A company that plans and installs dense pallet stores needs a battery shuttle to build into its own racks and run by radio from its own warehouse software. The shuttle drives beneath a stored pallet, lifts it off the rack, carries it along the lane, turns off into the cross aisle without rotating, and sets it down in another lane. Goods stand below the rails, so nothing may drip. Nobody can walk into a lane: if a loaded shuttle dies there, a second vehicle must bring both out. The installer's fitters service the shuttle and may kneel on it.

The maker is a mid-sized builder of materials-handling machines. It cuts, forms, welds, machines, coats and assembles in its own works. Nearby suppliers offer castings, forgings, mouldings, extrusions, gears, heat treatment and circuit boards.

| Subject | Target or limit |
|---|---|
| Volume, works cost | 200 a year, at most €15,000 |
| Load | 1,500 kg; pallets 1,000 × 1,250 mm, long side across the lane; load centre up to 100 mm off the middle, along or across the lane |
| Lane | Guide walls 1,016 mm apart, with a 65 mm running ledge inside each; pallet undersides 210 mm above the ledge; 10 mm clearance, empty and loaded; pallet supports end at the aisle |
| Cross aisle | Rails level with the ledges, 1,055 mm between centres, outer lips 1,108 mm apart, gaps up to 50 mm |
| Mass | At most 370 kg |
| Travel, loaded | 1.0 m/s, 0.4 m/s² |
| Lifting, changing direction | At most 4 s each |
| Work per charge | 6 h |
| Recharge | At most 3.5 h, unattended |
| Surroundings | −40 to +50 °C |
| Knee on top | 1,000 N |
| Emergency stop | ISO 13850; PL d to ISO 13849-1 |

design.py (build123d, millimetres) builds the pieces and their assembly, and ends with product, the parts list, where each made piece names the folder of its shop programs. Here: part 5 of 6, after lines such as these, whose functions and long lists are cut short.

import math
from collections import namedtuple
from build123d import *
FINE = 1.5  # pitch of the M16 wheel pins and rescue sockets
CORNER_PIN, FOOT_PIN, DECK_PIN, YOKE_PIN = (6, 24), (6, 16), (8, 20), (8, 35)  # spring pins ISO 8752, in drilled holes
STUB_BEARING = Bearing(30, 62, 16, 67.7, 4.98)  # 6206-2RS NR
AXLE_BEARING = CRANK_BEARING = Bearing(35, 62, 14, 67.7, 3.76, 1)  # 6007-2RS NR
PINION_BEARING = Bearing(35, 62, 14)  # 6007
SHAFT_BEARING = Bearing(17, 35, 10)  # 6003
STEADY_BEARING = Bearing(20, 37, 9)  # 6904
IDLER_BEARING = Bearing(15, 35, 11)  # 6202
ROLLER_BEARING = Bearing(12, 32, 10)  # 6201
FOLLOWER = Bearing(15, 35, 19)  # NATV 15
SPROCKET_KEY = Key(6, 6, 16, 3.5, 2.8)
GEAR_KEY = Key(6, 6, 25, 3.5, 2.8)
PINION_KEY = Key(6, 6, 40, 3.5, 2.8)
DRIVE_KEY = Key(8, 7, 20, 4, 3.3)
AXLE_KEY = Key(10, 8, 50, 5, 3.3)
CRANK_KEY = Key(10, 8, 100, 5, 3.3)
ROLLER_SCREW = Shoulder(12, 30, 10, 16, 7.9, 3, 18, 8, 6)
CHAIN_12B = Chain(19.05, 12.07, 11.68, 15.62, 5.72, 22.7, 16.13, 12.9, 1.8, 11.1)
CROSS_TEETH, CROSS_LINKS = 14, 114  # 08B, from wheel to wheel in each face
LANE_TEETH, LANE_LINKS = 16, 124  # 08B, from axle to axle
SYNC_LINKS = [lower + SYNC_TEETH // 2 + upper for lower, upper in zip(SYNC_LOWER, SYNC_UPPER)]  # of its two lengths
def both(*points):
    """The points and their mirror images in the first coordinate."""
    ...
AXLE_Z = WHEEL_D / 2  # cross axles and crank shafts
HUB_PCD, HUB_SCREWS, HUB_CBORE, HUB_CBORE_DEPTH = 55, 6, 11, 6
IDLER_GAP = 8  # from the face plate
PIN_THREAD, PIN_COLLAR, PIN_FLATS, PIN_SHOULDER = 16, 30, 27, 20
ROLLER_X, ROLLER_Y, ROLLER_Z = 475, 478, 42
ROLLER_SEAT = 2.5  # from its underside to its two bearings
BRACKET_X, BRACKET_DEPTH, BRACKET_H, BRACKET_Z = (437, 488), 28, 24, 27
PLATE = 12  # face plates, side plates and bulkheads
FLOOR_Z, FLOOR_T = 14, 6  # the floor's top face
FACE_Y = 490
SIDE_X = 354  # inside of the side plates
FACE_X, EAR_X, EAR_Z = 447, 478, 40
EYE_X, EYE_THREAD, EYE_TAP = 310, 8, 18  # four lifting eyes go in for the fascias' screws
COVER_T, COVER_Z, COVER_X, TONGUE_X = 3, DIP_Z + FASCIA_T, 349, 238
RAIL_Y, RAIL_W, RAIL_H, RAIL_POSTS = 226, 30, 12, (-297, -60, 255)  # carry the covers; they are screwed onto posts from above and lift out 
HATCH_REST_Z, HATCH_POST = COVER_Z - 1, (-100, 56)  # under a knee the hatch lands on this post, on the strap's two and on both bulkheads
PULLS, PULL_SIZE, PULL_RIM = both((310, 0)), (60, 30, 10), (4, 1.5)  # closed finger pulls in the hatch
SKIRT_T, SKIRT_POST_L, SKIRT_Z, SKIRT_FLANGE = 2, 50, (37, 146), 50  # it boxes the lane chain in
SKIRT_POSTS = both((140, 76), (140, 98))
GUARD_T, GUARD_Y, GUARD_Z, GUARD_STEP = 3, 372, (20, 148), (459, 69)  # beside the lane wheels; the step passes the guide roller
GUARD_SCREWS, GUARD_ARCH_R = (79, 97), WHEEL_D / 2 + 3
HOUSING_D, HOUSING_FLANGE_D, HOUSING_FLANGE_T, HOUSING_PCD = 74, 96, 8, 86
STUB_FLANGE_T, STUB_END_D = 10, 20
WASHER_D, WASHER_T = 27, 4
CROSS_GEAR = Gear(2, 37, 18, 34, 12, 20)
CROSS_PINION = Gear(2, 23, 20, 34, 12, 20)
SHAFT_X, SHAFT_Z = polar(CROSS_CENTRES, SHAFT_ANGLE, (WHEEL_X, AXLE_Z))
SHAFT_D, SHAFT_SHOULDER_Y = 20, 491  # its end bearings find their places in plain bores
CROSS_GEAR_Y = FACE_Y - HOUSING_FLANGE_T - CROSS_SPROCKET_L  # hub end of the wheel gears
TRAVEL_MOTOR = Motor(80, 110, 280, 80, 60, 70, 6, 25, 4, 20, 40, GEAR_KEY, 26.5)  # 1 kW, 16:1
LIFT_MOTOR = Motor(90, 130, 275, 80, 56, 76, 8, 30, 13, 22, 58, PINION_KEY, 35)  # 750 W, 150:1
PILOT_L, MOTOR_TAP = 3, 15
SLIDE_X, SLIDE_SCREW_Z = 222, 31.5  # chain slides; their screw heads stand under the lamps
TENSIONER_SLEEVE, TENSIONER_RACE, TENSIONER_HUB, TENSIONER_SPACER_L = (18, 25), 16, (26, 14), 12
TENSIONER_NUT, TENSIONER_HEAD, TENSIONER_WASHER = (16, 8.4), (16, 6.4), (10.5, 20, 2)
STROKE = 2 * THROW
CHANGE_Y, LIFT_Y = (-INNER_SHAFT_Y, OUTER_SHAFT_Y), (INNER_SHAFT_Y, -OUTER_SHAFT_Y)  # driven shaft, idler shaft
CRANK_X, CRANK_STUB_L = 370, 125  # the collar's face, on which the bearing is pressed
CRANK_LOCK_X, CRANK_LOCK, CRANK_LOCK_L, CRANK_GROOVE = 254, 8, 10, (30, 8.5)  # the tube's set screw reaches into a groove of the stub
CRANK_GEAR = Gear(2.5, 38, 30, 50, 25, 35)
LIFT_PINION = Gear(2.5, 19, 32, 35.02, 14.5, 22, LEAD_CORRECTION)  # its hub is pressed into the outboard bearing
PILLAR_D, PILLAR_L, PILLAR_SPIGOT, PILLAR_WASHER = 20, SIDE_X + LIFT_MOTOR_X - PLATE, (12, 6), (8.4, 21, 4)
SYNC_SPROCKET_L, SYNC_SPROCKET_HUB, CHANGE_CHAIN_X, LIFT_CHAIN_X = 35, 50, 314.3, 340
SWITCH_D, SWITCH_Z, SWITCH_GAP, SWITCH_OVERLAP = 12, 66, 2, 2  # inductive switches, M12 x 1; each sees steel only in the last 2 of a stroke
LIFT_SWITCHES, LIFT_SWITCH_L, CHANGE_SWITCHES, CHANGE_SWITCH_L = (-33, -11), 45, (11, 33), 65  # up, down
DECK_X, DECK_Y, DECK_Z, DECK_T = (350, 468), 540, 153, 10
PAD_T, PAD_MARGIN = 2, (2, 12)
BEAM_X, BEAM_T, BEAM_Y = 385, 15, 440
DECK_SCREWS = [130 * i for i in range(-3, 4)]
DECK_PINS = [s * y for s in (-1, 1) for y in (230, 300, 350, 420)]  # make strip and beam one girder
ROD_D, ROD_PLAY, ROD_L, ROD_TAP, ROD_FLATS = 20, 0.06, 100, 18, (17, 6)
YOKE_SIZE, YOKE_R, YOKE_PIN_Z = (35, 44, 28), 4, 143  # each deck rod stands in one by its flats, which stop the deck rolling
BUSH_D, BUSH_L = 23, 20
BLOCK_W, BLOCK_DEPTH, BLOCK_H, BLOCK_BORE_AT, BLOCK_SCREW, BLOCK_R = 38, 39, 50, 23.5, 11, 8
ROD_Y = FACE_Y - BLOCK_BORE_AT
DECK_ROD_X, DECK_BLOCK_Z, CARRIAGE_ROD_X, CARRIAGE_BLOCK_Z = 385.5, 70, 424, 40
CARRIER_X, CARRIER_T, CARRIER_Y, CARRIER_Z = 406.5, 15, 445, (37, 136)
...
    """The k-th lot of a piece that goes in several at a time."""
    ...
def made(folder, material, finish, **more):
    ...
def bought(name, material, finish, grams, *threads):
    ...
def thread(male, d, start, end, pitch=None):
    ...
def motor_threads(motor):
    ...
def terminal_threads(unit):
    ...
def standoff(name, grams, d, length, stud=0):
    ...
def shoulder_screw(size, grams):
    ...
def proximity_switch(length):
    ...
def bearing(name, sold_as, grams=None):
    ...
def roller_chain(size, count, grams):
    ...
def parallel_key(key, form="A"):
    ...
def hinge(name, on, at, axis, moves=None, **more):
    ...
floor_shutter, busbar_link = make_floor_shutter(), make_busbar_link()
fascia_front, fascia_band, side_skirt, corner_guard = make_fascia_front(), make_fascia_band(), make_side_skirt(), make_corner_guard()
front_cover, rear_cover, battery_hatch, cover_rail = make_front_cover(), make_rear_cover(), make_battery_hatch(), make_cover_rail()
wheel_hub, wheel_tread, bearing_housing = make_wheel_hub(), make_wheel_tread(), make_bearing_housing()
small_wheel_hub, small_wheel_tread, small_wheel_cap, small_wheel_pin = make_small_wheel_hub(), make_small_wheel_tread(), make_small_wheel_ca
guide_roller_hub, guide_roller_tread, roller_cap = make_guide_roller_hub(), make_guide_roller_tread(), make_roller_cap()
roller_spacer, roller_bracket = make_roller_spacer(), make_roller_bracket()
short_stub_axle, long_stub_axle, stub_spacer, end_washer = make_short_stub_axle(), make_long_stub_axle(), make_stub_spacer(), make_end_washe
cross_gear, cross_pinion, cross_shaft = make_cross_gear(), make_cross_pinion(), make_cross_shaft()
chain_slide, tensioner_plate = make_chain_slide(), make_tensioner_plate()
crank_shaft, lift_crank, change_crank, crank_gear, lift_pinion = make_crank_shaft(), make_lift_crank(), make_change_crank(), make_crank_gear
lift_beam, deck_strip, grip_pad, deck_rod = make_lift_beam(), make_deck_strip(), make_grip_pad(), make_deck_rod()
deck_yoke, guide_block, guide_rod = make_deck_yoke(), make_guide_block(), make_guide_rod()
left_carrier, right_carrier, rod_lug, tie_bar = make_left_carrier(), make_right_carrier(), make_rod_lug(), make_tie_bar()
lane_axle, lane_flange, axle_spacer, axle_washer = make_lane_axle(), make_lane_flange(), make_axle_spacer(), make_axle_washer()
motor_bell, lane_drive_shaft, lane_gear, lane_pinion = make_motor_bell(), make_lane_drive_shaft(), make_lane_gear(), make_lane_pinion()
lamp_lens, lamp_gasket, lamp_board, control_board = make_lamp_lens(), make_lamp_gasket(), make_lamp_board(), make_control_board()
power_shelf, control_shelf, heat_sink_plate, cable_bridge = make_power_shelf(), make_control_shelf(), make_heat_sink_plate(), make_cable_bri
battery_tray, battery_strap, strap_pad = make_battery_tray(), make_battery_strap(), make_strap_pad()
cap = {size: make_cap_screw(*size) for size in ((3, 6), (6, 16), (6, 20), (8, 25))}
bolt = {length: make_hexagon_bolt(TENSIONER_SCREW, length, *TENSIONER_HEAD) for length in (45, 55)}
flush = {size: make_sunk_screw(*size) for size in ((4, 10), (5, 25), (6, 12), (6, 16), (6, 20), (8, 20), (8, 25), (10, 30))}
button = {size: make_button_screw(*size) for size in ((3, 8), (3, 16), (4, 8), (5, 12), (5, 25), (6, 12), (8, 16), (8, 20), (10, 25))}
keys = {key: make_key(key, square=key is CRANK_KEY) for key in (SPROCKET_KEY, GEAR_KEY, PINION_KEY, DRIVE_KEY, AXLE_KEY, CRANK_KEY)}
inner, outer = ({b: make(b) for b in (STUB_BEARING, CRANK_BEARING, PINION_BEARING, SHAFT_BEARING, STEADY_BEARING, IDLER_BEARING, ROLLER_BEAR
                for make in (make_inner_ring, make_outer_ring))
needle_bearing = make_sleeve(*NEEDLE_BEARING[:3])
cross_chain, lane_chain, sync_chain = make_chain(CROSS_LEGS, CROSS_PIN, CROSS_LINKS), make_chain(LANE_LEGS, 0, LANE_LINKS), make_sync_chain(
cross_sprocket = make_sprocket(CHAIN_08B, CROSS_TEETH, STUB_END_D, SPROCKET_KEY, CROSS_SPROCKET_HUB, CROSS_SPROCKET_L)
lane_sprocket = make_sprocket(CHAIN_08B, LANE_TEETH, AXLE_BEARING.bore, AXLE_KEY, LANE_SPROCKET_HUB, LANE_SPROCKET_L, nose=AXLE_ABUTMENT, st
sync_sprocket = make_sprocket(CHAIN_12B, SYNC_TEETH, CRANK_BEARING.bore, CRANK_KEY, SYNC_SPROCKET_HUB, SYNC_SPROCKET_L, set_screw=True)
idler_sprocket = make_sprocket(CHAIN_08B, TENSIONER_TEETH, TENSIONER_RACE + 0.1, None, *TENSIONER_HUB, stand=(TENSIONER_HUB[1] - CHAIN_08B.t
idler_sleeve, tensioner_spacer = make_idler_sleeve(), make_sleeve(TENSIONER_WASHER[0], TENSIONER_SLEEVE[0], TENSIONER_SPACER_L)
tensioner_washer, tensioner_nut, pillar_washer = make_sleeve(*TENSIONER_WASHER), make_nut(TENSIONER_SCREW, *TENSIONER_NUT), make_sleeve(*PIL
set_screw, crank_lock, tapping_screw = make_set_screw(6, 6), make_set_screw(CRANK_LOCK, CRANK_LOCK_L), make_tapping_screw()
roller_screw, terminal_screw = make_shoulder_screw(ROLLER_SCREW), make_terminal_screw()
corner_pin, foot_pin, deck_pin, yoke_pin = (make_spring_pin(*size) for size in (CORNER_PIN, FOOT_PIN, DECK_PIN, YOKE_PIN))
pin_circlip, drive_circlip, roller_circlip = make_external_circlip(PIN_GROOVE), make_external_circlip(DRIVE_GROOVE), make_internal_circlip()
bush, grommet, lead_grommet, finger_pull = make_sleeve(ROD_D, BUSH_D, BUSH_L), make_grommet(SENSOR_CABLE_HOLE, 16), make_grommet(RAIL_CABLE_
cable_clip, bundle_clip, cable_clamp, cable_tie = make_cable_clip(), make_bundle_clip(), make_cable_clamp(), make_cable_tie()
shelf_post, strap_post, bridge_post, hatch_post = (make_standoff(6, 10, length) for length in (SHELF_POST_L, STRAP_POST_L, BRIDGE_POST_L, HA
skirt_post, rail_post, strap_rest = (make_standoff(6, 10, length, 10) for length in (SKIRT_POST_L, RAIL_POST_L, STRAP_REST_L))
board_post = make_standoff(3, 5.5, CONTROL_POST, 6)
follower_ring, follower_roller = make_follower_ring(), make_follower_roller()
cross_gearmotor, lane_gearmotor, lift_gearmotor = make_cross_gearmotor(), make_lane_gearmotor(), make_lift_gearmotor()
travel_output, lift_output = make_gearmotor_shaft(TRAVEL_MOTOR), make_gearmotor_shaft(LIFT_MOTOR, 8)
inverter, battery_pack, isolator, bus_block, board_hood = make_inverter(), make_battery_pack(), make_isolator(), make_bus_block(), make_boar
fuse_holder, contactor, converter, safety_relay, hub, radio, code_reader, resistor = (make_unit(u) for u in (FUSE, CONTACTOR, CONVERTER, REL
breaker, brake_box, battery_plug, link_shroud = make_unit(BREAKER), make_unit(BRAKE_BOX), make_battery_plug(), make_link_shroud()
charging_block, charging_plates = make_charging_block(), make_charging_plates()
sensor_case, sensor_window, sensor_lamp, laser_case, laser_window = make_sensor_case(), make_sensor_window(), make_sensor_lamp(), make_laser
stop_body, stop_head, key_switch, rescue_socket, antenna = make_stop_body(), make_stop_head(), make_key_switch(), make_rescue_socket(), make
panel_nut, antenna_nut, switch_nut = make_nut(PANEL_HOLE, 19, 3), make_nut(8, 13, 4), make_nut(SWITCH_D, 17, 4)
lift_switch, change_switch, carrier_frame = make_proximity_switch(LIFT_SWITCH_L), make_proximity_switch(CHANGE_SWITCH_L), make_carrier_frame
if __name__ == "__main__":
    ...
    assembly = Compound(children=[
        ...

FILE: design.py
        *[place * pillar_washer for place in pillar_ends],  # Pillar washer
        *[place * along(PILLAR_WASHER[2]) * cap[8, 25] for place in pillar_ends],  # Pillar screw

        *[place * bearing_housing for place in housings],  # Bearing housing
        *[place * cap[6, 16] for place in each(housings, HOUSING_SCREWS, -HOUSING_FLANGE_T, OVER)],  # Housing screw, thread lock
        *[place * inner[STUB_BEARING] for place in stub_bearings],  # Stub bearing inner ring
        *[place * outer[STUB_BEARING] for place in stub_bearings],  # Stub bearing outer ring
        *[place * along(STUB_BEARING.width - HOUSING_FLANGE_T) * stub_spacer for place in stubs],  # Stub spacer
        *[place * short_stub_axle for place in stubs[::2]],  # Short stub axle
        *[place * long_stub_axle for place in stubs[1::2]],  # Long stub axle
        *[place * keyed(SPROCKET_KEY, STUB_END_D, STUB_SPROCKET_KEY_AT) * keys[SPROCKET_KEY] for place in stubs],  # Sprocket key
        *[place * along(CROSS_GEAR_Y - FACE_Y) * cross_sprocket for place in stubs],  # Cross sprocket
        *[place * cross_chain for place in cross_chains],  # Cross chain
        *[place * end_washer for place in end_washers],  # End washer
        *[place * along(WASHER_T) * flush[6, 16] for place in end_washers],  # End screw, thread lock
        *[place * cross_gear for place in cross_gears],  # Cross gear
        *[place * cross_pinion for place in cross_pinions],  # Cross pinion
        *[place * keyed(GEAR_KEY, SHAFT_D, z) * keys[GEAR_KEY] for place, z in gear_keys],  # Gear key
        *[place * set_screw for place in set_screws],  # Set screw, thread lock
        cross_shaft_at * cross_shaft,  # Cross shaft-1
        *[place * inner[SHAFT_BEARING] for place in shaft_bearings],  # Shaft bearing inner ring
        *[place * outer[SHAFT_BEARING] for place in shaft_bearings],  # Shaft bearing outer ring
        steady_bearing * inner[STEADY_BEARING],  # Steady bearing inner ring-1
        steady_bearing * outer[STEADY_BEARING],  # Steady bearing outer ring-1
        cross_motor_at * cross_gearmotor,  # Cross gearmotor-1
        cross_output * travel_output,  # Cross gearmotor shaft-1
        *[place * cap[6, 20] for place in each([cross_motor_at, lane_motor_at], motor_screws(TRAVEL_MOTOR), PLATE)],  # Travel motor screw, thread lock
        *[half * Pos(s * SLIDE_X, -FACE_Y, FLOOR_Z) * chain_slide for half in HALF_TURNS for s in SIDES],  # Chain slide
        *[place * button[5, 25] for place in on_faces(both((SLIDE_X, SLIDE_SCREW_Z)), PLATE)],  # Slide screw
        *[place * idler_sleeve for place in chain_idlers],  # Idler sleeve
        *[place * along(-TENSIONER_HUB[1] / 2) * idler_sprocket for place in idler_sprockets],  # Idler sprocket
        *[place * tensioner_plate for place in tensioner_plates],  # Tensioner plate
        *[place * OVER * along(TENSIONER_SLEEVE[1] / 2) * tensioner_spacer for place in standing_idlers[:4]],  # Cross tensioner sleeve
        *[place * along(PLATE_FACE) * bolt[55] for place in standing_idlers[:4]],  # Cross tensioner screw, thread lock
        *[place * along(PLATE_FACE) * bolt[45] for place in standing_idlers[4:]],  # Tensioner screw, thread lock
        *[place * along(PLATE_FACE) * tensioner_washer for place in sliding_idlers],  # Tensioner washer
        *[place * along(PLATE_FACE + TENSIONER_WASHER[2]) * bolt[45] for place in sliding_idlers],  # Take-up screw
        *[place * OVER * along(TENSIONER_SLEEVE[1] / 2) * UPRIGHT * tensioner_nut for place in sliding_idlers],  # Take-up nut

        *[place * wheel_hub for place in wheels],  # Wheel hub
        *[place * wheel_tread for place in wheels],  # Wheel tread
        *[place * cap[6, 16] for place in each(wheels, HUB_HOLES, HUB_FACE - HUB_CBORE_DEPTH)],  # Wheel screw, thread lock
        *[place * small_wheel_pin for place in idlers],  # Small wheel pin
        *[place * along(IDLER_GAP) * small_wheel_hub for place in idlers],  # Small wheel hub
        *[place * along(IDLER_GAP) * small_wheel_tread for place in idlers],  # Small wheel tread
        *[place * inner[IDLER_BEARING] for place in idler_bearings],  # Small wheel bearing inner ring
        *[place * outer[IDLER_BEARING] for place in idler_bearings],  # Small wheel bearing outer ring
        *[place * along(PIN_CLIP) * pin_circlip for place in idlers],  # Small wheel circlip
        *[place * along(PIN_CLIP) * small_wheel_cap for place in idlers],  # Small wheel cap
        *[Location(Plane(origin=(0, sy * FACE_Y, BRACKET_Z), x_dir=(sx, 0, 0), z_dir=(0, 0, -sx * sy))) * roller_bracket for sx, sy in CORNERS],  # Roller bracket
        *[place * flush[8, 25] for place in on_faces(FACE_BRACKET_SCREWS, PLATE)],  # Bracket screw
        *[place * along(BRACKET_TOP - ROLLER_Z) * roller_spacer for place in rollers],  # Roller spacer
        *[place * along(ROLLER_LIP) * roller_cap for place in rollers],  # Roller cap
        *[place * along(ROLLER_LIP + ROLLER_CAP_L - ROLLER_SCREW.length) * roller_screw for place in rollers],  # Roller shoulder screw, thread lock
        *[place * guide_roller_hub for place in rollers],  # Guide roller hub
        *[place * guide_roller_tread for place in rollers],  # Guide roller tread
        *[place * inner[ROLLER_BEARING] for place in roller_bearings],  # Roller bearing inner ring
        *[place * outer[ROLLER_BEARING] for place in roller_bearings],  # Roller bearing outer ring
        *[place * along(ROLLER_SEAT) * OVER * roller_circlip for place in rollers],  # Roller circlip

        *[place * crank_shaft for place in crank_shafts],  # Crank shaft
        *[place * OVER * inner[CRANK_BEARING] for place in cranks],  # Crank bearing inner ring
        *[place * OVER * outer[CRANK_BEARING] for place in cranks],  # Crank bearing outer ring
        *[place * change_crank for place in cranks[:4]],  # Change crank
        *[place * lift_crank for place in cranks[4:]],  # Lift crank
        *[place * keyed(CRANK_KEY, CRANK_BEARING.bore, CRANK_KEY_AT) * keys[CRANK_KEY] for place in cranks],  # Crank key
        *[place * set_on(CRANK_GROOVE[0], CRANK_LOCK_X - CRANK_X, "-x", CRANK_LOCK_L) * crank_lock for place in cranks],  # Crank screw, thread lock
        *[place * follower_ring for place in followers],  # Cam follower ring
        *[place * follower_roller for place in followers],  # Cam follower roller
        *[place * crank_gear for place in crank_gears],  # Crank gear
        *[place * sync_sprocket for place in sync_sprockets],  # Crank sprocket
        *[place * sync_chain for place in sync_chains],  # Crank chain
        *[place * lift_gearmotor for place in lift_motors],  # Crank gearmotor
        *[place * lift_output for place in lift_outputs],  # Crank gearmotor shaft
        *[place * keyed(PINION_KEY, LIFT_PINION.bore, LIFT_MOTOR.key_at) * keys[PINION_KEY] for place in lift_outputs],  # Pinion key
        *[place * along(PINION_END) * OVER * lift_pinion for place in lift_outputs],  # Lift pinion
        *[place * inner[PINION_BEARING] for place in pinion_bearings],  # Pinion bearing inner ring
        *[place * outer[PINION_BEARING] for place in pinion_bearings],  # Pinion bearing outer ring
        *[place * flush[8, 25] for place in each(lift_motors, motor_screws(LIFT_MOTOR), PLATE)],  # Crank motor screw, thread lock
        *[on_x(x, y, SWITCH_Z, -1) * lift_switch for x, y, length in SWITCHES[:2]],  # Proximity switch
        *[on_x(x, y, SWITCH_Z, -1) * change_switch for x, y, length in SWITCHES[2:]],  # Long proximity switch
        *[on_x(side, y, SWITCH_Z, way) * switch_nut for side, way in ((-SIDE_X - PLATE, -1), (-SIDE_X, 1)) for x, y, length in SWITCHES],  # Proximity switch nut

        *[place * guide_block for place in blocks],  # Guide block
        *[place * Pos(0, BLOCK_BORE_AT, z) * bush for place in blocks for z in (0, BLOCK_H - BUSH_L)],  # Guide bush
        *[place * flush[8, 20] for place in on_faces(BLOCK_SCREWS, PLATE)],  # Guide screw, thread lock
        *[place * guide_rod for place in rods],  # Guide rod
        *[place * deck_rod for place in deck_rods],  # Deck rod
        *[on_x(x, 0, 0) * lift_beam for x in (-BEAM_X - BEAM_T, BEAM_X)],  # Lift beam
        *[place * deck_yoke for place in yokes],  # Deck yoke
        *[place * facing((-YOKE_PIN[1] / 2, 0, YOKE_PIN_Z - DECK_Z), "+x") * yoke_pin for place in yokes],  # Yoke pin
        *[place * flush[6, 20] for place in each(decks, STRIP_YOKE_SCREWS, DECK_T)],  # Yoke screw, thread lock
        *[place * deck_strip for place in decks],  # Deck strip
        *[place * along(DECK_T) * grip_pad for place in decks],  # Grip pad
        *[place * flush[6, 20] for place in each(decks, STRIP_SCREWS, DECK_T)],  # Deck screw
        *[place * deck_pin for place in each(decks, STRIP_PINS, DECK_T - DECK_PIN[1])],  # Deck dowel

        on_x(-CARRIER_X - CARRIER_T, 0, 0) * left_carrier,  # Left carrier-1
        on_x(CARRIER_X, 0, 0) * right_carrier,  # Right carrier-1
        on_x(0, TIE_Y, LANE_Z) * tie_bar,  # Tie bar-1
        *[on_x(s * (CARRIER_X + CARRIER_T), TIE_Y, LANE_Z, s) * flush[10, 30] for s in SIDES],  # Tie bar screw, thread lock
        *[handed(sx, sy, CARRIAGE_ROD_X, ROD_Y, CARRIER_Z[1] + LUG_T / 2) * along(-LUG_T / 2) * rod_lug for sx, sy in CORNERS],  # Rod lug
        *[Pos(s * (CARRIER_X + CARRIER_T / 2), y, CARRIER_Z[1] + LUG_T) * button[8, 20] for s in SIDES for y in CARRIER_LUG_SCREWS],  # Lug screw, thread lock
        *[place * along(ROD_L + LUG_T) * button[10, 25] for place in rods],  # Carriage rod screw, thread lock
        *[place * lane_axle for place in axle_ends[1::2]],  # Lane axle
        *[place * along(AXLE_SHOULDER) * inner[AXLE_BEARING] for place in axle_ends],  # Axle bearing inner ring
        *[place * along(AXLE_SHOULDER) * outer[AXLE_BEARING] for place in axle_ends],  # Axle bearing outer ring
        *[place * keyed(AXLE_KEY, AXLE_BEARING.bore, AXLE_KEY_X) * keys[AXLE_KEY] for place in axle_ends],  # Axle key
        *[axle_ends[i] * along(LANE_SPROCKET_X) * OVER * lane_sprocket for i in (1, 3)],  # Lane sprocket
        axle_ends[0] * along(LANE_SPROCKET_X - LANE_SPROCKET_L) * lane_gear,  # Lane gear-1
        axle_ends[2] * along(LANE_SPROCKET_X) * OVER * axle_spacer,  # Axle spacer-1
        *[place * along(LANE_WHEEL_X) * lane_flange for place in axle_ends],  # Lane flange
        *[place * axle_washer for place in axle_washers],  # Axle washer
        *[place * along(AXLE_WASHER_T) * flush[8, 20] for place in axle_washers],  # Axle screw, thread lock
        lane_chain_at * lane_chain,  # Lane chain-1
        lane_motor_at * lane_gearmotor,  # Lane gearmotor-1
        lane_output * travel_output,  # Lane gearmotor shaft-1
        lane_motor_at * motor_bell,  # Motor bell-1
        *[place * flush[5, 25] for place in each([lane_motor_at], BELL_HOLES, BELL_L + CARRIER_T)],  # Bell screw, thread lock
        lane_output * lane_drive_shaft,  # Lane drive shaft-1
        lane_motor_at * along(NEEDLE_AT) * needle_bearing,  # Needle bearing-1
        lane_output * keyed(DRIVE_KEY, LANE_PINION.bore, DRIVE_KEY_AT) * keys[DRIVE_KEY],  # Drive key-1
        lane_output * along(DRIVE_SHOULDER) * lane_pinion,  # Lane pinion-1
        lane_output * along(DRIVE_CLIP) * drive_circlip,  # Drive circlip-1
        *[on_x(s * (CARRIER_X + CARRIER_T), y, z, s) * skirt_post for s in SIDES for y, z in SKIRT_POSTS],  # Skirt standoff
        *[HALF_TURNS[s < 0] * on_x(SKIRT_X, 0, 0) * side_skirt for s in SIDES],  # Side skirt
        *[on_x(s * (SKIRT_X + SKIRT_T), y, z, s) * button[6, 12] for s in SIDES for y, z in SKIRT_POSTS],  # Skirt screw
        *[place * corner_guard for place in guards],  # Corner guard
        *[on_x(sx * (FACE_X + GUARD_T), sy * (FACE_Y + PLATE / 2), z, sx) * button[5, 12] for sx, sy in CORNERS for z in GUARD_SCREWS],  # Guard screw

        *[place * lamp_gasket for place in lamps],  # Lamp gasket
        *[place * along(GASKET_T - GASKET_SQUEEZE) * lamp_board for place in lamps],  # Lamp board
        *[place * along(GASKET_T - GASKET_SQUEEZE) * lamp_lens for place in lamps],  # Lamp lens
        *[place * tapping_screw for place in on_faces(LAMP_SCREWS, 0, OVER)],  # Lamp screw
        *[place * laser_case for place in on_faces([(0, PANEL_Z)], PLATE)],  # Obstacle laser
        *[place * laser_window for place in on_faces([(0, PANEL_Z)], PLATE)],  # Obstacle laser window
        *[place * button[3, 8] for place in on_faces(FACE_LASER_SCREWS, PLATE + LASER_FLANGE[2])],  # Laser screw
        *[place * stop_body for place in on_faces([(STOP_X, PANEL_Z)], PLATE)],  # Emergency stop switch
        *[place * stop_head for place in on_faces([(STOP_X, PANEL_Z)], PLATE)],  # Emergency stop button
        *[place * key_switch for place in on_faces([(KEY_X, PANEL_Z)], PLATE)],  # Key switch
        *[place * rescue_socket for place in on_faces([RESCUE_AT], PLATE)],  # Rescue socket
        *[place * panel_nut for place in on_faces(PANEL_SWITCHES, PLATE - PANEL_T, OVER)],  # Panel nut
        *[place * antenna for place in on_faces([(ANTENNA_X, PANEL_Z)], PLATE)],  # Antenna
        *[place * antenna_nut for place in on_faces([(ANTENNA_X, PANEL_Z)], 0, OVER)],  # Antenna nut
        *[place * sensor_case for place in sensors],  # Laser sensor
        *[place * sensor_window for place in sensors],  # Laser sensor window
        sensors[-1] * sensor_lamp,  # Laser sensor lamp-1
        *[place * button[3, 16] for place in each(sensors, both((SENSOR_PITCH / 2, 0)), SENSOR_SIZE[2])],  # Sensor screw
        *[place * grommet for place in grommets],  # Grommet
        on_x(-SIDE_X - PLATE, *RAIL_CABLE_AT, -1) * lead_grommet,  # Lead grommet-1
        *[place * cable_clip for place in clips],  # Cable clip
        *[place * bundle_clip for place in bundle_clips],  # Bundle clip
        *[place * along(CLIP_FOOT) * button[4, 8] for place in clips + bundle_clips],  # Clip screw

        on_y(0, SINK_T / 2, 0) * heat_sink_plate,  # Heat sink plate-1

        *[place * inverter for place in inverters],  # Inverter
        *[place * facing((u, -EAR_T, v), "-y") * button[4, 8] for place in inverters for u, v in INVERTER_SCREWS],  # Inverter screw, thread lock
        Pos(TRAY_X, 0, FLOOR_Z) * battery_tray,  # Battery tray-1
        *[Pos(TRAY_X, y, PACK_Z) * strap_post for y in STRAP_POSTS],  # Strap standoff
        *[Pos(*at) * battery_pack for at in packs],  # Battery pack
        *[place * battery_plug for place in pack_plugs],  # Battery plug
        Pos(TRAY_X, 0, PACK_Z + STRAP_POST_L) * battery_strap,  # Battery strap-1
        Pos(TRAY_X, 0, PACK_Z + STRAP_POST_L - STRAP_PAD[2]) * strap_pad,  # Strap pad-1
        *[Pos(TRAY_X, y, STRAP_TOP) * strap_rest for y in STRAP_POSTS],  # Short hatch standoff
        Pos(*HATCH_POST, FLOOR_Z) * hatch_post,  # Hatch standoff-1
        *[Pos(x, y, FLOOR_Z) * shelf_post for x, y in FLOOR_SCREWS["shelves"]],  # Shelf standoff
        Pos(0, 0, SHELF_Z - SHELF_T) * power_shelf,  # Power shelf-1
        Pos(0, 0, SHELF_Z - SHELF_T) * control_shelf,  # Control shelf-1
        *[Pos(x, s * y, SHELF_Z) * button[6, 12] for s in SIDES for x, y in SHELF_SCREWS],  # Shelf screw
        *[Pos(x, y, SHELF_Z) * rail_post for x, y in rail_posts],  # Rail standoff
        Pos(*FUSE.at) * fuse_holder,  # Main fuse holder-1
        Pos(*ISOLATOR.at) * isolator,  # Isolator switch-1
        Pos(*CONTACTOR.at) * contactor,  # Main contactor-1
        Pos(*BUS.at) * bus_block,  # Bus block-1
        *[place * busbar_link for place in links],  # Busbar link
        *[place * terminal_screw for place in each(links, LINK_HOLES, LINK_T)],  # Terminal screw
        *[place * link_shroud for place in links],  # Link shroud
        *[Pos(*clamp.at) * cable_clamp for clamp in CLAMPS],  # Cable clamp
        Pos(*CONVERTER.at) * converter,  # Converter-1
        Pos(*BREAKER.at) * breaker,  # Control breaker-1
        Pos(*BRAKE_BOX.at) * brake_box,  # Brake release box-1
        Pos(*RELAY.at) * safety_relay,  # Safety relay-1
        *[place * hub for place in hubs],  # Sensor box
        Pos(*CHARGER.at) * charging_block,  # Charging block-1
        Pos(*CHARGER.at) * charging_plates,  # Charging plates-1
        Pos(*RADIO.at) * radio,  # Radio-1
        Pos(*READER.at) * code_reader,  # Code reader-1
        Pos(*RESISTOR.at) * resistor,  # Braking resistor-1
        *[place * button[4, 8] for place in unit_screw_places],  # Unit screw
        *[Pos(x, y, SHELF_Z) * board_post for x, y in CONTROL_POSTS],  # Board standoff
        Pos(*CONTROL_AT, BOARD_Z) * control_board,  # Control board-1
        *[Pos(x, y, BOARD_Z + BOARD_T) * cap[3, 6] for x, y in CONTROL_POSTS],  # Board screw
        Pos(*HOOD.at) * board_hood,  # Board hood-1
        *[Pos(x, y, FLOOR_Z) * bridge_post for x, y in FLOOR_SCREWS["bridges"]],  # Bridge standoff
        *[place * cable_bridge for place in bridges],  # Cable bridge
        *[place * flush[6, 12] for place in each(bridges, [(0, y) for y in BRIDGE_POSTS], BRIDGE_SIZE[2])],  # Bridge screw
        *[place * cable_tie for place in each(bridges, [(0, y) for y in BRIDGE_TIES], 0)],  # Cable tie

        *[Pos(0, s * RAIL_Y, COVER_Z - RAIL_H / 2) * cover_rail for s in SIDES],  # Cover rail
        *[Pos(x, y, COVER_Z) * flush[6, 20] for x, y in rail_posts],  # Rail screw
        *[place * fascia_band for place in FACES],  # Fascia band
        *[place * along(BAND_DEPTH) * fascia_front for place in FACES],  # Fascia front
        *[half * Pos(s * EYE_X, -FACE_Y - PLATE / 2, FASCIA_TOP) * button[EYE_THREAD, 16] for half in HALF_TURNS for s in SIDES],  # Fascia screw
        along(COVER_Z) * front_cover,  # Front cover-1
        HALF_TURNS[1] * along(COVER_Z) * rear_cover,  # Rear cover-1
        along(COVER_Z) * battery_hatch,  # Battery hatch-1
        *[Pos(x, y, COVER_Z + COVER_T) * Rot(0, 0, math.copysign(90, x)) * finger_pull for x, y in PULLS],  # Finger pull
        *[place * button[5, 12] for place in each(HALF_TURNS, COVER_SCREWS, COVER_Z + COVER_T) + each(HALF_TURNS[:1], HATCH_SCREWS, COVER_Z + COVER_T)],  # Cover screw
        along(DECK_Z + DECK_T + PAD_T) * carrier_frame,  # Carrier frame-1
    ])

    S235, S355, C45, ALLOY, CASE = "mild steel S235", "structural steel S355", "steel C45", "alloy steel 42CrMo4", "case-hardening steel 16MnCr5"
    STAINLESS, GALVANISED, ALUMINIUM = "stainless steel 304", "galvanised steel DX51D", "aluminium 6061-T6"
    CHASSIS_BLACK, SHUTTLE_YELLOW, BLACKENED, HOUSING = "#17191c paint", "#f8b518 paint", "blackened steel", "#26282b plastic"
    TRAVEL = "servo gearmotor 24 V 1000 W, planetary gearbox 16:1, 47 N m at its output, holding brake, absolute encoder"
    CRANK = "servo gearmotor 24 V 750 W, planetary gearbox 150:1, 190 N m at its output, holding brake, absolute encoder"
    SENSOR, LASER = "miniature laser distance sensor 24 V 1 W, with lead", "time-of-flight obstacle laser 24 V 3 W, M8 plug"
    STOP, TRACK_ROLLER = "emergency stop button 16 mm, lit, 2 NC, 24 V", "full-complement yoke track roller NATV 15 PP, 15 x 35 x 19, sealed"
    IDLER = "idler sprocket 08B-1, 11 teeth, on a sealed needle bearing, sleeve 10 x 18 x 25"
    CONTACTS = "charging contact block 29 V 25 A, plates dead until its pilot contact closes its relay"
    BARREL = thread(True, PANEL_HOLE, (0, 0, 0), (0, 0, -PANEL_THREAD_L), 1)
    SCREWS = {"ISO4762 M3x6": ["Board screw"], "ISO7380 M3x16": ["Sensor screw"], "ISO7380 M3x8": ["Laser screw"], "ISO10642 M4x10": ["Shutter screw, thread lock"],
              "ISO4762 M6x16": ["Housing screw, thread lock"], "ISO4762 M6x20": ["Travel motor screw, thread lock"], "ISO4762 M8x25": ["Pillar screw"],
              "ISO4017 M10x45": ["Tensioner screw, thread lock", "Take-up screw"], "ISO4017 M10x55": ["Cross tensioner screw, thread lock"],
              "ISO7089 M10": ["Tensioner washer"], "ISO4032 M10": ["Take-up nut"], "ISO10642 M5x25": ["Bell screw, thread lock"], "ISO10642 M6x12": ["Bridge screw"],
              "ISO10642 M6x16": ["Floor screw, thread lock", "End screw, thread lock"], "ISO10642 M6x20": ["Deck screw", "Yoke screw, thread lock", "Rail screw"],
              "ISO10642 M8x20": ["Guide screw, thread lock", "Axle screw, thread lock"], "ISO10642 M8x25": ["Corner screw", "Bracket screw", "Crank motor screw, thread lock"],
              "ISO10642 M10x30": ["Tie bar screw, thread lock"], "ISO7380 M4x8": ["Inverter screw, thread lock", "Unit screw", "Clip screw"],
              "ISO7380 M5x12": ["Cover screw", "Guard screw"], "ISO7380 M5x25": ["Slide screw"], "ISO7380 M6x12": ["Skirt screw", "Shelf screw"],
              "ISO7380 M8x16": ["Fascia screw"], "ISO7380 M8x20": ["Lug screw, thread lock"], "ISO7380 M10x25": ["Carriage rod screw, thread lock"],
              "ISO4026 M6x6": ["Set screw, thread lock"], "ISO4026 M8x10": ["Crank screw, thread lock"], "TAPPING 3.5x22": ["Lamp screw"]}
    pieces = {
        "Floor plate": made("floor_plate", S355, CHASSIS_BLACK),
        "Floor shutter": made("floor_shutter", GALVANISED, "zinc steel"),
        "Left side plate": made("left_side_plate", S355, CHASSIS_BLACK),
        "Right side plate": made("right_side_plate", S355, CHASSIS_BLACK),
        "Face plate": made("face_plate", S355, CHASSIS_BLACK, threads=[thread(False, PIN_THREAD, (x, z, PLATE), (x, z, 0), FINE) for x, z in FACE_TAPPED[PIN_THREAD]]),
        "Cross bulkhead": made("cross_bulkhead", S355, BLACKENED),
        "Lift bulkhead": made("lift_bulkhead", S355, BLACKENED),
        "Pillar": made("pillar", C45, BLACKENED),
        "Fascia front": made("fascia_front", S235, SHUTTLE_YELLOW),
        "Fascia band": made("fascia_band", S235, SHUTTLE_YELLOW),
        "Side skirt": made("side_skirt", S235, SHUTTLE_YELLOW),
        "Corner guard": made("corner_guard", S355, BLACKENED),
        "Front cover": made("front_cover", STAINLESS, "stainless steel"),
        "Rear cover": made("rear_cover", STAINLESS, "stainless steel"),
        "Battery hatch": made("battery_hatch", STAINLESS, "stainless steel"),
        "Cover rail": made("cover_rail", ALUMINIUM, "aluminium"),
        "Wheel hub": made("wheel_hub", S355, "#c5d0d2 paint"),
        "Wheel tread": made("wheel_tread", "TPU", "#96764e plastic"),
        "Small wheel hub": made("small_wheel_hub", S355, "#d2d0c0 paint"),
        "Small wheel tread": made("small_wheel_tread", "TPU", "#bfb572 plastic"),
        "Small wheel cap": made("small_wheel_cap", C45, "#4a504e paint"),
        "Small wheel pin": made("small_wheel_pin", ALLOY, BLACKENED, threads=[thread(True, PIN_THREAD, (0, 0, -PIN_RELIEF_W), (0, 0, -PLATE), FINE)]),
        "Guide roller hub": made("guide_roller_hub", C45, BLACKENED),
        "Guide roller tread": made("guide_roller_tread", "TPU", "#b0a85c plastic"),
        "Roller cap": made("roller_cap", C45, BLACKENED),
        "Roller spacer": made("roller_spacer", C45, BLACKENED),
        "Roller bracket": made("roller_bracket", S355, BLACKENED),
        "Bearing housing": made("bearing_housing", C45, BLACKENED),
        "Short stub axle": made("short_stub_axle", ALLOY, "steel"),
        "Long stub axle": made("long_stub_axle", ALLOY, "steel"),
        "Stub spacer": made("stub_spacer", C45, "steel"),
        "End washer": made("end_washer", C45, BLACKENED),
        "Cross gear": made("cross_gear", CASE, "steel"),
        "Cross pinion": made("cross_pinion", CASE, "steel"),
        "Cross shaft": made("cross_shaft", C45, "steel"),
        "Chain slide": made("chain_slide", "acetal (POM)", "white plastic"),
        "Tensioner plate": made("tensioner_plate", S355, BLACKENED),
        "Crank shaft": made("crank_shaft", S355, "steel"),
        "Lift crank": made("lift_crank", ALLOY, "steel"),
        "Change crank": made("change_crank", ALLOY, "steel"),
        "Crank gear": made("crank_gear", CASE, "steel"),
        "Lift pinion": made("lift_pinion", CASE, "steel"),
        "Lift beam": made("lift_beam", C45, BLACKENED),
        "Deck strip": made("deck_strip", S355, "#e8eaec paint"),
        "Grip pad": made("grip_pad", "rubber EPDM", "#3d4244 rubber"),
        "Guide block": made("guide_block", S355, BLACKENED),
        "Guide rod": made("guide_rod", C45, "chrome"),
        "Deck rod": made("deck_rod", C45, "chrome"),
        "Deck yoke": made("deck_yoke", S355, BLACKENED),
        "Left carrier": made("left_carrier", C45, BLACKENED),
        "Right carrier": made("right_carrier", C45, BLACKENED),
        "Rod lug": made("rod_lug", S355, BLACKENED),
        "Tie bar": made("tie_bar", C45, BLACKENED),
        "Lane axle": made("lane_axle", ALLOY, "steel"),
        "Lane flange": made("lane_flange", C45, BLACKENED),
        "Axle spacer": made("axle_spacer", C45, "steel"),
        "Axle washer": made("axle_washer", C45, BLACKENED),
        "Motor bell": made("motor_bell", C45, BLACKENED),
        "Lane drive shaft": made("lane_drive_shaft", CASE, "steel"),
        "Lane gear": made("lane_gear", CASE, "steel"),
        "Lane pinion": made("lane_pinion", CASE, "steel"),
        "Lamp lens": made("lamp_lens", "PC", "#22c8f0 plastic"),
        "Lamp gasket": made("lamp_gasket", "rubber EPDM", "black rubber"),
        "Lamp board": made("lamp_board", "FR4", "white plastic"),
        "Control board": made("control_board", "FR4", "green plastic"),
        "Power shelf": made("power_shelf", GALVANISED, "zinc steel"),
        "Control shelf": made("control_shelf", GALVANISED, "zinc steel"),
        "Busbar link": made("busbar_link", "copper", "tin"),
        "Cable bridge": made("cable_bridge", GALVANISED, "zinc steel"),
        "Heat sink plate": made("heat_sink_plate", ALUMINIUM, "aluminium"),
        "Battery tray": made("battery_tray", GALVANISED, "zinc steel"),
        "Battery strap": made("battery_strap", GALVANISED, "zinc steel"),
        "Strap pad": made("strap_pad", "foam", "black rubber"),

        **{name: {"bought": sold_as} for sold_as, names in SCREWS.items() for name in names},
        "Wheel screw, thread lock": {"bought": "ISO4762 M6x16", "finish": BLACKENED},
        "Roller shoulder screw, thread lock": shoulder_screw(ROLLER_SCREW, 49),
        "Terminal screw": bought("socket screw M6 x 12 with captive conical washer, 8.8", "steel", "zinc steel", 4.5, thread(True, 6, (0, 0, 0), (0, 0, TERMINAL_WASHER[1] - 12))),
        "Drive circlip": {**bought("external circlip DIN 471 25 x 1.2", "spring steel", BLACKENED, 1.9), "flexible": True},
        "Small wheel circlip": {**bought("external circlip DIN 471 15 x 1", "spring steel", BLACKENED, 0.7), "flexible": True},
        "Roller circlip": {**bought("internal circlip DIN 472 32 x 1.2", "spring steel", BLACKENED, 2.2), "flexible": True},
        "Guide bush": bought("wrapped composite bush 20 x 23 x 20", "steel, bronze and PTFE", "bronze", 15),
        "Cross tensioner sleeve": bought("spacer sleeve 10.5 x 18 x 12", "steel", "zinc steel", 16),
        "Pillar washer": bought("thick washer DIN 7349, 8.4 x 21 x 4", "steel", "zinc steel", 9.1),
        "Corner dowel": bought("spring pin ISO 8752 6 x 24", "spring steel", BLACKENED, 3.2),
        "Bulkhead dowel": bought("spring pin ISO 8752 6 x 16", "spring steel", BLACKENED, 2.1),
        "Yoke pin": bought("spring pin ISO 8752 8 x 35", "spring steel", BLACKENED, 8.2),
        "Deck dowel": bought("spring pin ISO 8752 8 x 20", "spring steel", BLACKENED, 4.7),
        "Grommet": bought("sleeve grommet for a 22 mm hole, bore 16", "rubber EPDM", "black rubber", 3.5),
        "Lead grommet": bought("sleeve grommet for an 8 mm hole, bore 4", "rubber EPDM", "black rubber", 0.8),
        "Cable clip": bought("screw-on cable clip for two 3.5 mm leads", "PA6", "white plastic", 1.8),
        "Bundle clip": bought("P-clip 9.4 mm", "PA6", "white plastic", 0.8),
        "Cable clamp": bought("split strain relief block for a 16 mm and a 6 mm cable", "PA6", HOUSING, 13),
        "Cable tie": {**bought("cable tie 3.6 x 140, for -40 C", "PA6", "black plastic", 0.5), "flexible": True},
        "Finger pull": bought("closed recessed pull 60 x 30, bonded in", "PA6", HOUSING, 8),
        "Shelf standoff": standoff("hexagon standoff M6 x 80, female-female, steel", 47, 6, SHELF_POST_L),
        "Bridge standoff": standoff("hexagon standoff M6 x 95, female-female, steel", 58, 6, BRIDGE_POST_L),
        "Strap standoff": standoff("hexagon standoff M6 x 105, female-female, steel", 65, 6, STRAP_POST_L),
        "Skirt standoff": standoff("hexagon standoff M6 x 50, male-female, steel", 33, 6, SKIRT_POST_L, 10),
        "Rail standoff": standoff("hexagon standoff M6 x 30, male-female, steel", 19, 6, RAIL_POST_L, 10),
        "Hatch standoff": standoff("hexagon standoff M6 x 125, female-female, steel", 78, 6, HATCH_POST_L),
        "Short hatch standoff": standoff("hexagon standoff M6 x 15, male-female, steel", 9, 6, STRAP_REST_L, 10),
        "Board standoff": standoff("hexagon standoff M3 x 6, male-female, steel", 1.3, 3, CONTROL_POST, 6),
        **{name: parallel_key(key) for name, key in (("Sprocket key", SPROCKET_KEY), ("Gear key", GEAR_KEY), ("Pinion key", PINION_KEY), ("Axle key", AXLE_KEY), ("Drive key", DRIVE_KEY))},
        "Crank key": parallel_key(CRANK_KEY, "B"),
        **bearing("Stub bearing", "ball bearing 6206-2RS NR C3, 30 x 62 x 16, with snap ring", 205),
        **bearing("Axle bearing", "ball bearing 6007-2RS NR C3, 35 x 62 x 14, with snap ring", 160),
        **bearing("Crank bearing", "ball bearing 6007-2RS NR C3, 35 x 62 x 14, with snap ring", 160),
        **bearing("Pinion bearing", "ball bearing 6007-2RS C3, 35 x 62 x 14", 155),
        **bearing("Steady bearing", "ball bearing 6904-2RS, 20 x 37 x 9", 37),
        **bearing("Shaft bearing", "BEARING 6003"), **bearing("Small wheel bearing", "BEARING 6202"), **bearing("Roller bearing", "BEARING 6201"),
        "Needle bearing": bought("drawn cup needle bearing HK 2816-2RS, 28 x 35 x 16", "bearing steel 100Cr6", "steel", 30),
        "Cam follower ring": bought(TRACK_ROLLER, "bearing steel 100Cr6", "steel", 32),
        "Cam follower roller": bought(TRACK_ROLLER, "bearing steel 100Cr6", "steel", 73),
        "Cross chain": roller_chain("08B-1", CROSS_LINKS, 8.9), "Lane chain": roller_chain("08B-1", LANE_LINKS, 8.9),
        "Crank chain": bought(f"roller chain ISO 606 12B-1, two lengths of {SYNC_LINKS[0]} and {SYNC_LINKS[1]} links riveted to two M10 turnbuckles with lock nuts", "steel", "grey steel", 1300),
        "Cross sprocket": bought("sprocket 08B-1, 14 teeth, bore 20, keyway 6, 20 long", C45, "steel", 200),
        "Lane sprocket": bought("sprocket 08B-1, 16 teeth, bore 35, keyway 10, 24.5 long", C45, "steel", 250),
        "Idler sleeve": bought(IDLER, "bearing steel 100Cr6", "steel", 28),
        "Idler sprocket": bought(IDLER, C45, "steel", 85),
        "Crank sprocket": bought("sprocket 12B-1, 12 teeth, bore 35, keyway 10", C45, "steel", 450,
                                 thread(False, 6, *[(-d / 2, 0, (SYNC_SPROCKET_L + CHAIN_12B.tooth) / 2) for d in (SYNC_SPROCKET_HUB, CRANK_GEAR.bore)])),
        "Cross gearmotor": bought(TRAVEL, "steel", HOUSING, 6400, *motor_threads(TRAVEL_MOTOR)),
        "Cross gearmotor shaft": bought(TRAVEL, "steel", "steel", 160),
        "Lane gearmotor": bought(TRAVEL, "steel", HOUSING, 6400, *motor_threads(TRAVEL_MOTOR)),
        "Lane gearmotor shaft": bought(TRAVEL, "steel", "steel", 160),
        "Crank gearmotor": bought(CRANK, "steel", HOUSING, 8200, *motor_threads(LIFT_MOTOR)),
        "Crank gearmotor shaft": bought(CRANK, "steel", "steel", 300, thread(False, 8, (0, 0, LIFT_MOTOR.shaft_l), (0, 0, LIFT_MOTOR.shaft_l - MOTOR_TAP - 4))),
        "Inverter": bought("servo inverter 24 V 50 A, 120 A peak, IP54, CAN, with two-channel safe torque off, brake output and braking chopper", "aluminium", "#33506e paint", 450),
        "Battery pack": bought("lithium iron phosphate battery pack 25.6 V 32 Ah, 29 V charged, with protection board, thermistor and heater", "steel", "#2d5fa8 paint", 7500),
        "Battery plug": bought("two-pole battery plug 75 A, keyed, with thumb latch and side entry for 10 mm2", "PA6", "#b3261e plastic", 45),
        "Link shroud": {**bought("snap-on insulating shroud for a 16 x 3 busbar, 50 long", "PVC", "#b3261e plastic", 4), "flexible": True},
        "Control breaker": bought("electronic circuit breaker 24 V, three channels: 2, 4 and 2 A", "PA6", "#7d8286 plastic", 60),
        "Brake release box": bought("relay box, four 24 V changeover relays of 6 A, two inputs", "PA6", "#54595e plastic", 130),
        "Main fuse holder": bought("fuse holder with two 60 A pack fuses, a 30 A charging fuse and a minus bar, 32 V", "PA6", HOUSING, 240, *terminal_threads(FUSE)),
        "Isolator switch": bought("key-operated battery isolator switch 48 V 150 A, with fused 10 A tap", "PA6", "#b3261e plastic", 140, *terminal_threads(ISOLATOR)),
        "Main contactor": bought("DC contactor 150 A with precharge and mirror contact, coil 24 V with diode", "PA6", "#d9d9d4 plastic", 300, *terminal_threads(CONTACTOR)),
        "Bus block": bought("two-pole distribution block 150 A, shrouded, with four 60 A fuses", "PA6", "#7d8286 plastic", 480, *terminal_threads(BUS)),
        "Charging block": bought(CONTACTS, "PA6", HOUSING, 190),
        "Charging plates": bought(CONTACTS, "brass", "brass", 31),
        "Converter": bought("DC-DC converter 18-36 V to 24 V 6 A", "aluminium", "aluminium", 280),
        "Safety relay": bought("two-channel safety relay 24 V, with feedback loop and three safety outputs", "PA6", "#e8c21c plastic", 160),
        "Sensor box": bought("CAN input and output box 24 V, IP67, nine M8 ports, CAN in and out", "PA6", "#54595e plastic", 110),
        "Board hood": bought("electronics hood 178 x 98 x 26, with edge seal and split cable entries", "PC", "#b9bec2 plastic", 75),
        "Radio": bought("dual-band Wi-Fi client 24 V 4 W", "aluminium", "#7d8286 paint", 190),
        "Code reader": bought("position code camera 24 V 3 W, CANopen, looks down", "aluminium", "#1f6b52 paint", 160),
        "Braking resistor": bought("braking resistor 1 ohm 100 W, aluminium-clad, with thermal switch", "aluminium", "aluminium", 180),
        "Obstacle laser": bought(LASER, "aluminium", HOUSING, 60),
        "Obstacle laser window": bought(LASER, "PC", "#f0506e plastic", 4),
        "Emergency stop switch": bought(STOP, "PA6", HOUSING, 14, BARREL),
        "Emergency stop button": bought(STOP, "PC", "#f0325a plastic", 4),
        "Key switch": bought("key switch 16 mm, 24 V 1 A", "zinc", HOUSING, 35, BARREL),
        "Rescue socket": bought("screw-in socket M12 A with hexagon, M16 x 1.5 and potted lead, 5 pins, 60 V, 4 A", "brass", HOUSING, 22, thread(True, PIN_THREAD, (0, 0, 0), (0, 0, -RESCUE_THREAD_L), FINE)),
        "Panel nut": bought("panel nut M16 x 1", "brass", "nickel", 3, thread(False, PANEL_HOLE, (0, 0, 0), (0, 0, 3), 1)),
        "Antenna": bought("dual-band Wi-Fi stud antenna", "ABS", HOUSING, 18, thread(True, 8, (0, 0, 0), (0, 0, -PLATE - PANEL_BACK), 0.75)),
        "Antenna nut": bought("panel nut M8 x 0.75", "brass", "nickel", 3, thread(False, 8, (0, 0, 0), (0, 0, 4), 0.75)),
        "Laser sensor": bought(SENSOR, "ABS", HOUSING, 12),
        "Laser sensor window": bought(SENSOR, "PC", "#8c1420 plastic", 0.1),
        "Laser sensor lamp": bought(SENSOR, "PC", "#35e08a plastic", 5),
        "Proximity switch": proximity_switch(LIFT_SWITCH_L), "Long proximity switch": proximity_switch(CHANGE_SWITCH_L),
        "Proximity switch nut": bought("panel nut M12 x 1", "brass", "nickel", 4, thread(False, SWITCH_D, (0, 0, 0), (0, 0, 4), 1)),
        "Carrier frame": {**bought("carrier pallet 1250 x 1000 of galvanised tube", "galvanised steel", "zinc steel", 18900), "prop": True},
    }

    CORNER_NAMES = ["front left", "front right", "rear left", "rear right"]
    STUBS = ["Short stub axle-1", "Long stub axle-1", "Short stub axle-2", "Long stub axle-2"]
    CRANKS = every("Change crank", 4) + every("Lift crank", 4)
    CRANK_BODIES = ["change shaft", "change idler", "lift shaft", "lift idler"]
    AXLE_SPROCKETS = ["Lane gear-1", "Lane sprocket-1", "Axle spacer-1", "Lane sprocket-2"]
    SET, CRANK_SCREW, END_SCREW, AXLE_SCREW = "Set screw, thread lock", "Crank screw, thread lock", "End screw, thread lock", "Axle screw, thread lock"

    def wheel(k):
        return [f"Wheel hub-{k}", f"Wheel tread-{k}"] + lot("Wheel screw, thread lock", k, HUB_SCREWS)

    # Bushes, spring pins and bearings are drawn at their nominal sizes; their makers' tolerances add to the press
    # The small wheels' pins go in with thread lock.
    bodies = {"chassis": ["Floor plate-1"]}
    joins = [["Fascia band-1", "Fascia front-1", "weld"], ["Fascia band-2", "Fascia front-2", "weld"]]
    for k, name in enumerate(CORNER_NAMES, 1):
        bodies[f"{name} wheel"] = (wheel(k) + [STUBS[k - 1]] + lot("Stub bearing inner ring", k, 2) + [f"{p}-{k}" for p in ("Stub spacer", "Sprocket key", "Cross sprocket", "End washer", END_SCREW)]
                                   + ([] if k % 2 else [f"{p}-{k // 2}" for p in ("Cross gear", "Gear key", SET)]))
        bodies[f"{name} small wheel"] = [f"Small wheel {p}-{k}" for p in ("hub", "tread", "cap")] + lot("Small wheel bearing outer ring", k, 2)
        bodies[f"{name} roller"] = [f"{p}-{k}" for p in ("Guide roller hub", "Guide roller tread", "Roller circlip")] + lot("Roller bearing outer ring", k, 2)
        joins += [[ring, STUBS[k - 1], "press"] for ring in lot("Stub bearing inner ring", k, 2)]
        joins += [[copy, f"Small wheel hub-{k}", "press"] for copy in lot("Small wheel bearing outer ring", k, 2) + [f"Small wheel cap-{k}"]]
        joins += [[ring, f"Guide roller hub-{k}", "press"] for ring in lot("Roller bearing outer ring", k, 2)] + [[f"Axle bearing inner ring-{k}", f"Lane axle-{(k + 1) // 2}", "press"]]
        joins += [[f"Small wheel circlip-{k}", f"Small wheel pin-{k}", "snap"], [f"Roller circlip-{k}", f"Guide roller hub-{k}", "snap"]]
        joins += [[f"{p} tread-{k}", f"{p} hub-{k}", "overmould"] for p in ("Small wheel", "Guide roller")]
    for k, name in enumerate(CRANK_BODIES, 1):
        bodies[name] = ([f"Crank shaft-{k}", f"Crank sprocket-{k}", f"{SET}-{k + 8}"] + CRANKS[2 * k - 2:2 * k] + lot("End washer", k + 2, 2) + lot(END_SCREW, k + 2, 2)
                        + [copy for p in ("Crank bearing inner ring", "Crank key", CRANK_SCREW, "Cam follower ring", "Cam follower roller") for copy in lot(p, k, 2)]
                        + ([f"Crank gear-{(k + 1) // 2}", f"{SET}-{(k + 13) // 2}"] if k % 2 else []))
    joins += [[f"Crank bearing inner ring-{k}", copy, "press"] for k, copy in enumerate(CRANKS, 1)]
    for k, (motor, deck, axle) in enumerate((("change motor", "left deck", "front axle"), ("lift motor", "right deck", "rear axle")), 1):
        bodies[motor] = [f"{p}-{k}" for p in ("Crank gearmotor shaft", "Pinion key", "Lift pinion", "Pinion bearing inner ring")] + [f"Axle washer-{k + 4}", f"{AXLE_SCREW}-{k + 4}"]
        bodies[deck] = [f"{p}-{k}" for p in ("Lift beam", "Deck strip", "Grip pad")] + [copy for p in ("Deck rod", "Deck yoke", "Yoke pin") for copy in some(p, k, k + 2)]
        bodies[deck] += lot("Deck screw", k, len(DECK_SCREWS)) + lot("Deck dowel", k, len(DECK_PINS)) + lot("Yoke screw, thread lock", k, len(STRIP_YOKE_SCREWS))
        bodies[axle] = ([f"Lane axle-{k}"] + AXLE_SPROCKETS[2 * k - 2:2 * k] + wheel(2 * k + 3) + wheel(2 * k + 4)
                        + [copy for p in ("Axle bearing inner ring", "Axle key", "Lane flange", "Axle washer", AXLE_SCREW) for copy in lot(p, k, 2)])
        joins += [[f"Pinion bearing inner ring-{k}", f"Lift pinion-{k}", "press"], [f"Grip pad-{k}", f"Deck strip-{k}", "glue"],
                  [f"Shaft bearing inner ring-{k}", "Cross shaft-1", "press"], [f"Finger pull-{k}", "Battery hatch-1", "glue"]]
        joins += [[copy, f"Face plate-{k}", "press"] for copy in lot("Corner dowel", k, 2) + some("Grommet", 2 * k - 1, 2 * k, k + 4)]
        joins += [[copy, f"Lift beam-{k}", "press"] for copy in lot("Deck dowel", k, len(DECK_PINS))]
        joins += [[f"Bulkhead dowel-{k}", "Cross bulkhead-1", "press"], [f"Battery plug-{k}", f"Battery pack-{k}", "snap"]]
    joins += [join for k in range(1, 5) for join in ([f"Yoke pin-{k}", f"Deck yoke-{k}", "press"], [f"Link shroud-{k}", f"Busbar link-{k}", "snap"])]
    # Rings that slide in get retaining compound, so that no bearing is pressed through its balls and none creeps.
    joins += [[f"Stub bearing outer ring-{k}", f"Bearing housing-{(k + 1) // 2}", "glue"] for k in range(1, 9)]
    for k, side in enumerate(("Left", "Right"), 1):
        joins += [[ring, f"{side} side plate-1", "glue"] for ring in some("Crank bearing outer ring", *range(k, 9, 2))]
        joins += [[ring, f"{side} carrier-1", "glue"] for ring in some("Axle bearing outer ring", k, k + 2)]
        joins += [[f"Pinion bearing outer ring-{k}", "Left side plate-1", "glue"], [f"Shaft bearing outer ring-{k}", f"Face plate-{k}", "glue"]]
    joins += [["Steady bearing inner ring-1", "Cross shaft-1", "glue"], ["Steady bearing outer ring-1", "Cross bulkhead-1", "press"], ["Strap pad-1", "Battery strap-1", "glue"],
              ["Needle bearing-1", "Motor bell-1", "press"], ["Drive circlip-1", "Lane drive shaft-1", "snap"], ["Lead grommet-1", "Left side plate-1", "press"]]
    bodies["load"] = ["Carrier frame-1"]
    bodies["cross shaft"] = ["Cross shaft-1", "Steady bearing inner ring-1"] + every("Cross pinion", 3) + some("Gear key", 4, 5, 6) + some(SET, 4, 5, 6) + every("Shaft bearing inner ring", 2)
    bodies["cross motor"] = ["Cross gearmotor shaft-1", "Cross gear-3", "Gear key-3", f"{SET}-3"]
    bodies["lane motor"] = ["Lane gearmotor shaft-1", "Gear key-7", "Lane drive shaft-1", f"{SET}-13", "Drive key-1", "Lane pinion-1", "Drive circlip-1"]
    bodies["carriage"] = (["Left carrier-1", "Right carrier-1", "Tie bar-1", "Lane gearmotor-1", "Motor bell-1", "Needle bearing-1", "Lane chain-1"]
                          + [f"{p}-3" for p in ("Tensioner plate", "Tensioner washer", "Take-up screw", "Take-up nut")] + lot("Idler sleeve", 3, 3) + lot("Travel motor screw, thread lock", 2, 4)
                          + [copy for p, count in (("Tie bar screw, thread lock", 2), ("Guide rod", 4), ("Rod lug", 4), ("Lug screw, thread lock", 8), ("Tensioner screw, thread lock", 2),
                                                   ("Carriage rod screw, thread lock", 4), ("Axle bearing outer ring", 4), ("Bell screw, thread lock", BELL_SCREWS),
                                                   ("Skirt standoff", 8), ("Side skirt", 2), ("Skirt screw", 8)) for copy in every(p, count)])
    bodies.update({f"chain idler {k}": [copy] for k, copy in enumerate(every("Idler sprocket", len(chain_idlers)), 1)})
    joins += [[f"Wheel tread-{k}", f"Wheel hub-{k}", "overmould"] for k in range(1, 9)]
    joins += [[f"Guide bush-{k}", f"Guide block-{(k + 1) // 2}", "press"] for k in range(1, 17)]

    joins += [[f"Cable tie-{k}", f"Cable bridge-{(k + 1) // 2}", "tie"] for k in range(1, 9)]

    X, Y, Z, BACK_X = (WAYS[way] for way in ("+x", "+y", "+z", "-x"))
    joints = [hinge("cross travel" if k == 1 else f"{name} wheel", "chassis", stubs[k].position, Y, f"{name} wheel") for k, name in enumerate(CORNER_NAMES)]
    joints += [hinge("cross shaft", "chassis", (SHAFT_X, 0, SHAFT_Z), Y), hinge("cross motor", "chassis", cross_motor_at.position, Y)]
    joints += [hinge(f"{name} small wheel", "chassis", place.position, Y) for name, place in zip(CORNER_NAMES, idlers)]
    joints += [hinge(f"{name} roller", "chassis", place.position, Z) for name, place in zip(CORNER_NAMES, rollers)]
    for name, kind, shafts, place in ("wheel change", "change", CHANGE_Y, lift_motors[0]), ("pallet lift", "lift", LIFT_Y, lift_motors[1]):
        joints += [hinge(name, "chassis", (0, shafts[0], AXLE_Z), BACK_X, f"{kind} shaft", range=[0, 180]),
                   hinge(f"{kind} idler", "chassis", (0, shafts[1], AXLE_Z), BACK_X), hinge(f"{kind} motor", "chassis", place.position, BACK_X)]
    joints += [{"name": name, "type": "slide", "on": "chassis", "moves": name, "at": list(rod.position), "axis": list(Z), "range": travel}
               for name, rod, travel in (("carriage", rods[0], [-STROKE, 0]), ("left deck", deck_rods[0], [0, STROKE]), ("right deck", deck_rods[1], [0, STROKE]))]
    joints += [hinge("lane travel", "carriage", (0, -LANE_Y, LANE_Z), BACK_X, "front axle"), hinge("rear axle", "carriage", (0, LANE_Y, LANE_Z), BACK_X),
               hinge("lane motor", "carriage", lane_motor_at.position, BACK_X)]
    joints += [hinge(f"chain idler {k}", *(("chassis", place.position, Y) if k <= 6 else ("carriage", place.position, BACK_X))) for k, place in enumerate(chain_idlers, 1)]
    joints.append({"name": "load", "type": "slide", "on": "left deck", "moves": "load", "at": [0, 0, DECK_Z + DECK_T + PAD_T], "axis": list(Z), "range": [0, 100], "loose": True})
    loops = [{"between": [member, shaft], "type": "slot", "at": list((followers[k] * along(FOLLOWER.width / 2)).position), "axis": list(X), "along": list(Y)}
             for member, shaft, k in (("carriage", "change shaft", 0), ("left deck", "lift shaft", 4), ("right deck", "lift shaft", 5))]
    couples = [{"follows": "cross shaft", "drive": "cross travel", "ratio": -CROSS_GEAR.teeth / CROSS_PINION.teeth, "between": ["Cross pinion-1", "Cross gear-1"]},
               {"follows": "rear right wheel", "drive": "cross shaft", "ratio": -CROSS_PINION.teeth / CROSS_GEAR.teeth, "between": ["Cross gear-2", "Cross pinion-3"]},
               {"follows": "cross motor", "drive": "cross shaft", "ratio": -CROSS_PINION.teeth / CROSS_GEAR.teeth, "between": ["Cross gear-3", "Cross pinion-2"]},
               {"follows": "front left wheel", "drive": "cross travel", "between": ["Cross sprocket-1", "Cross sprocket-2"], "belt": "Cross chain-1"},
               {"follows": "rear left wheel", "drive": "rear right wheel", "between": ["Cross sprocket-3", "Cross sprocket-4"], "belt": "Cross chain-2"},
               {"follows": "rear axle", "drive": "lane travel", "between": ["Lane sprocket-2", "Lane sprocket-1"], "belt": "Lane chain-1"},
               {"follows": "lane motor", "drive": "lane travel", "ratio": -LANE_GEAR.teeth / LANE_PINION.teeth, "between": ["Lane pinion-1", "Lane gear-1"]}]
    for k, (drive, sprocket, chain) in enumerate((("cross travel", "Cross sprocket-2", "Cross chain-1"), ("rear right wheel", "Cross sprocket-4", "Cross chain-2"),
                                                  ("lane travel", "Lane sprocket-1", "Lane chain-1"))):
        couples += [{"follows": f"chain idler {3 * k + i}", "drive": drive, "between": [f"Idler sprocket-{3 * k + i}", sprocket], "belt": chain, "crossed": i == 2} for i in (1, 2, 3)]
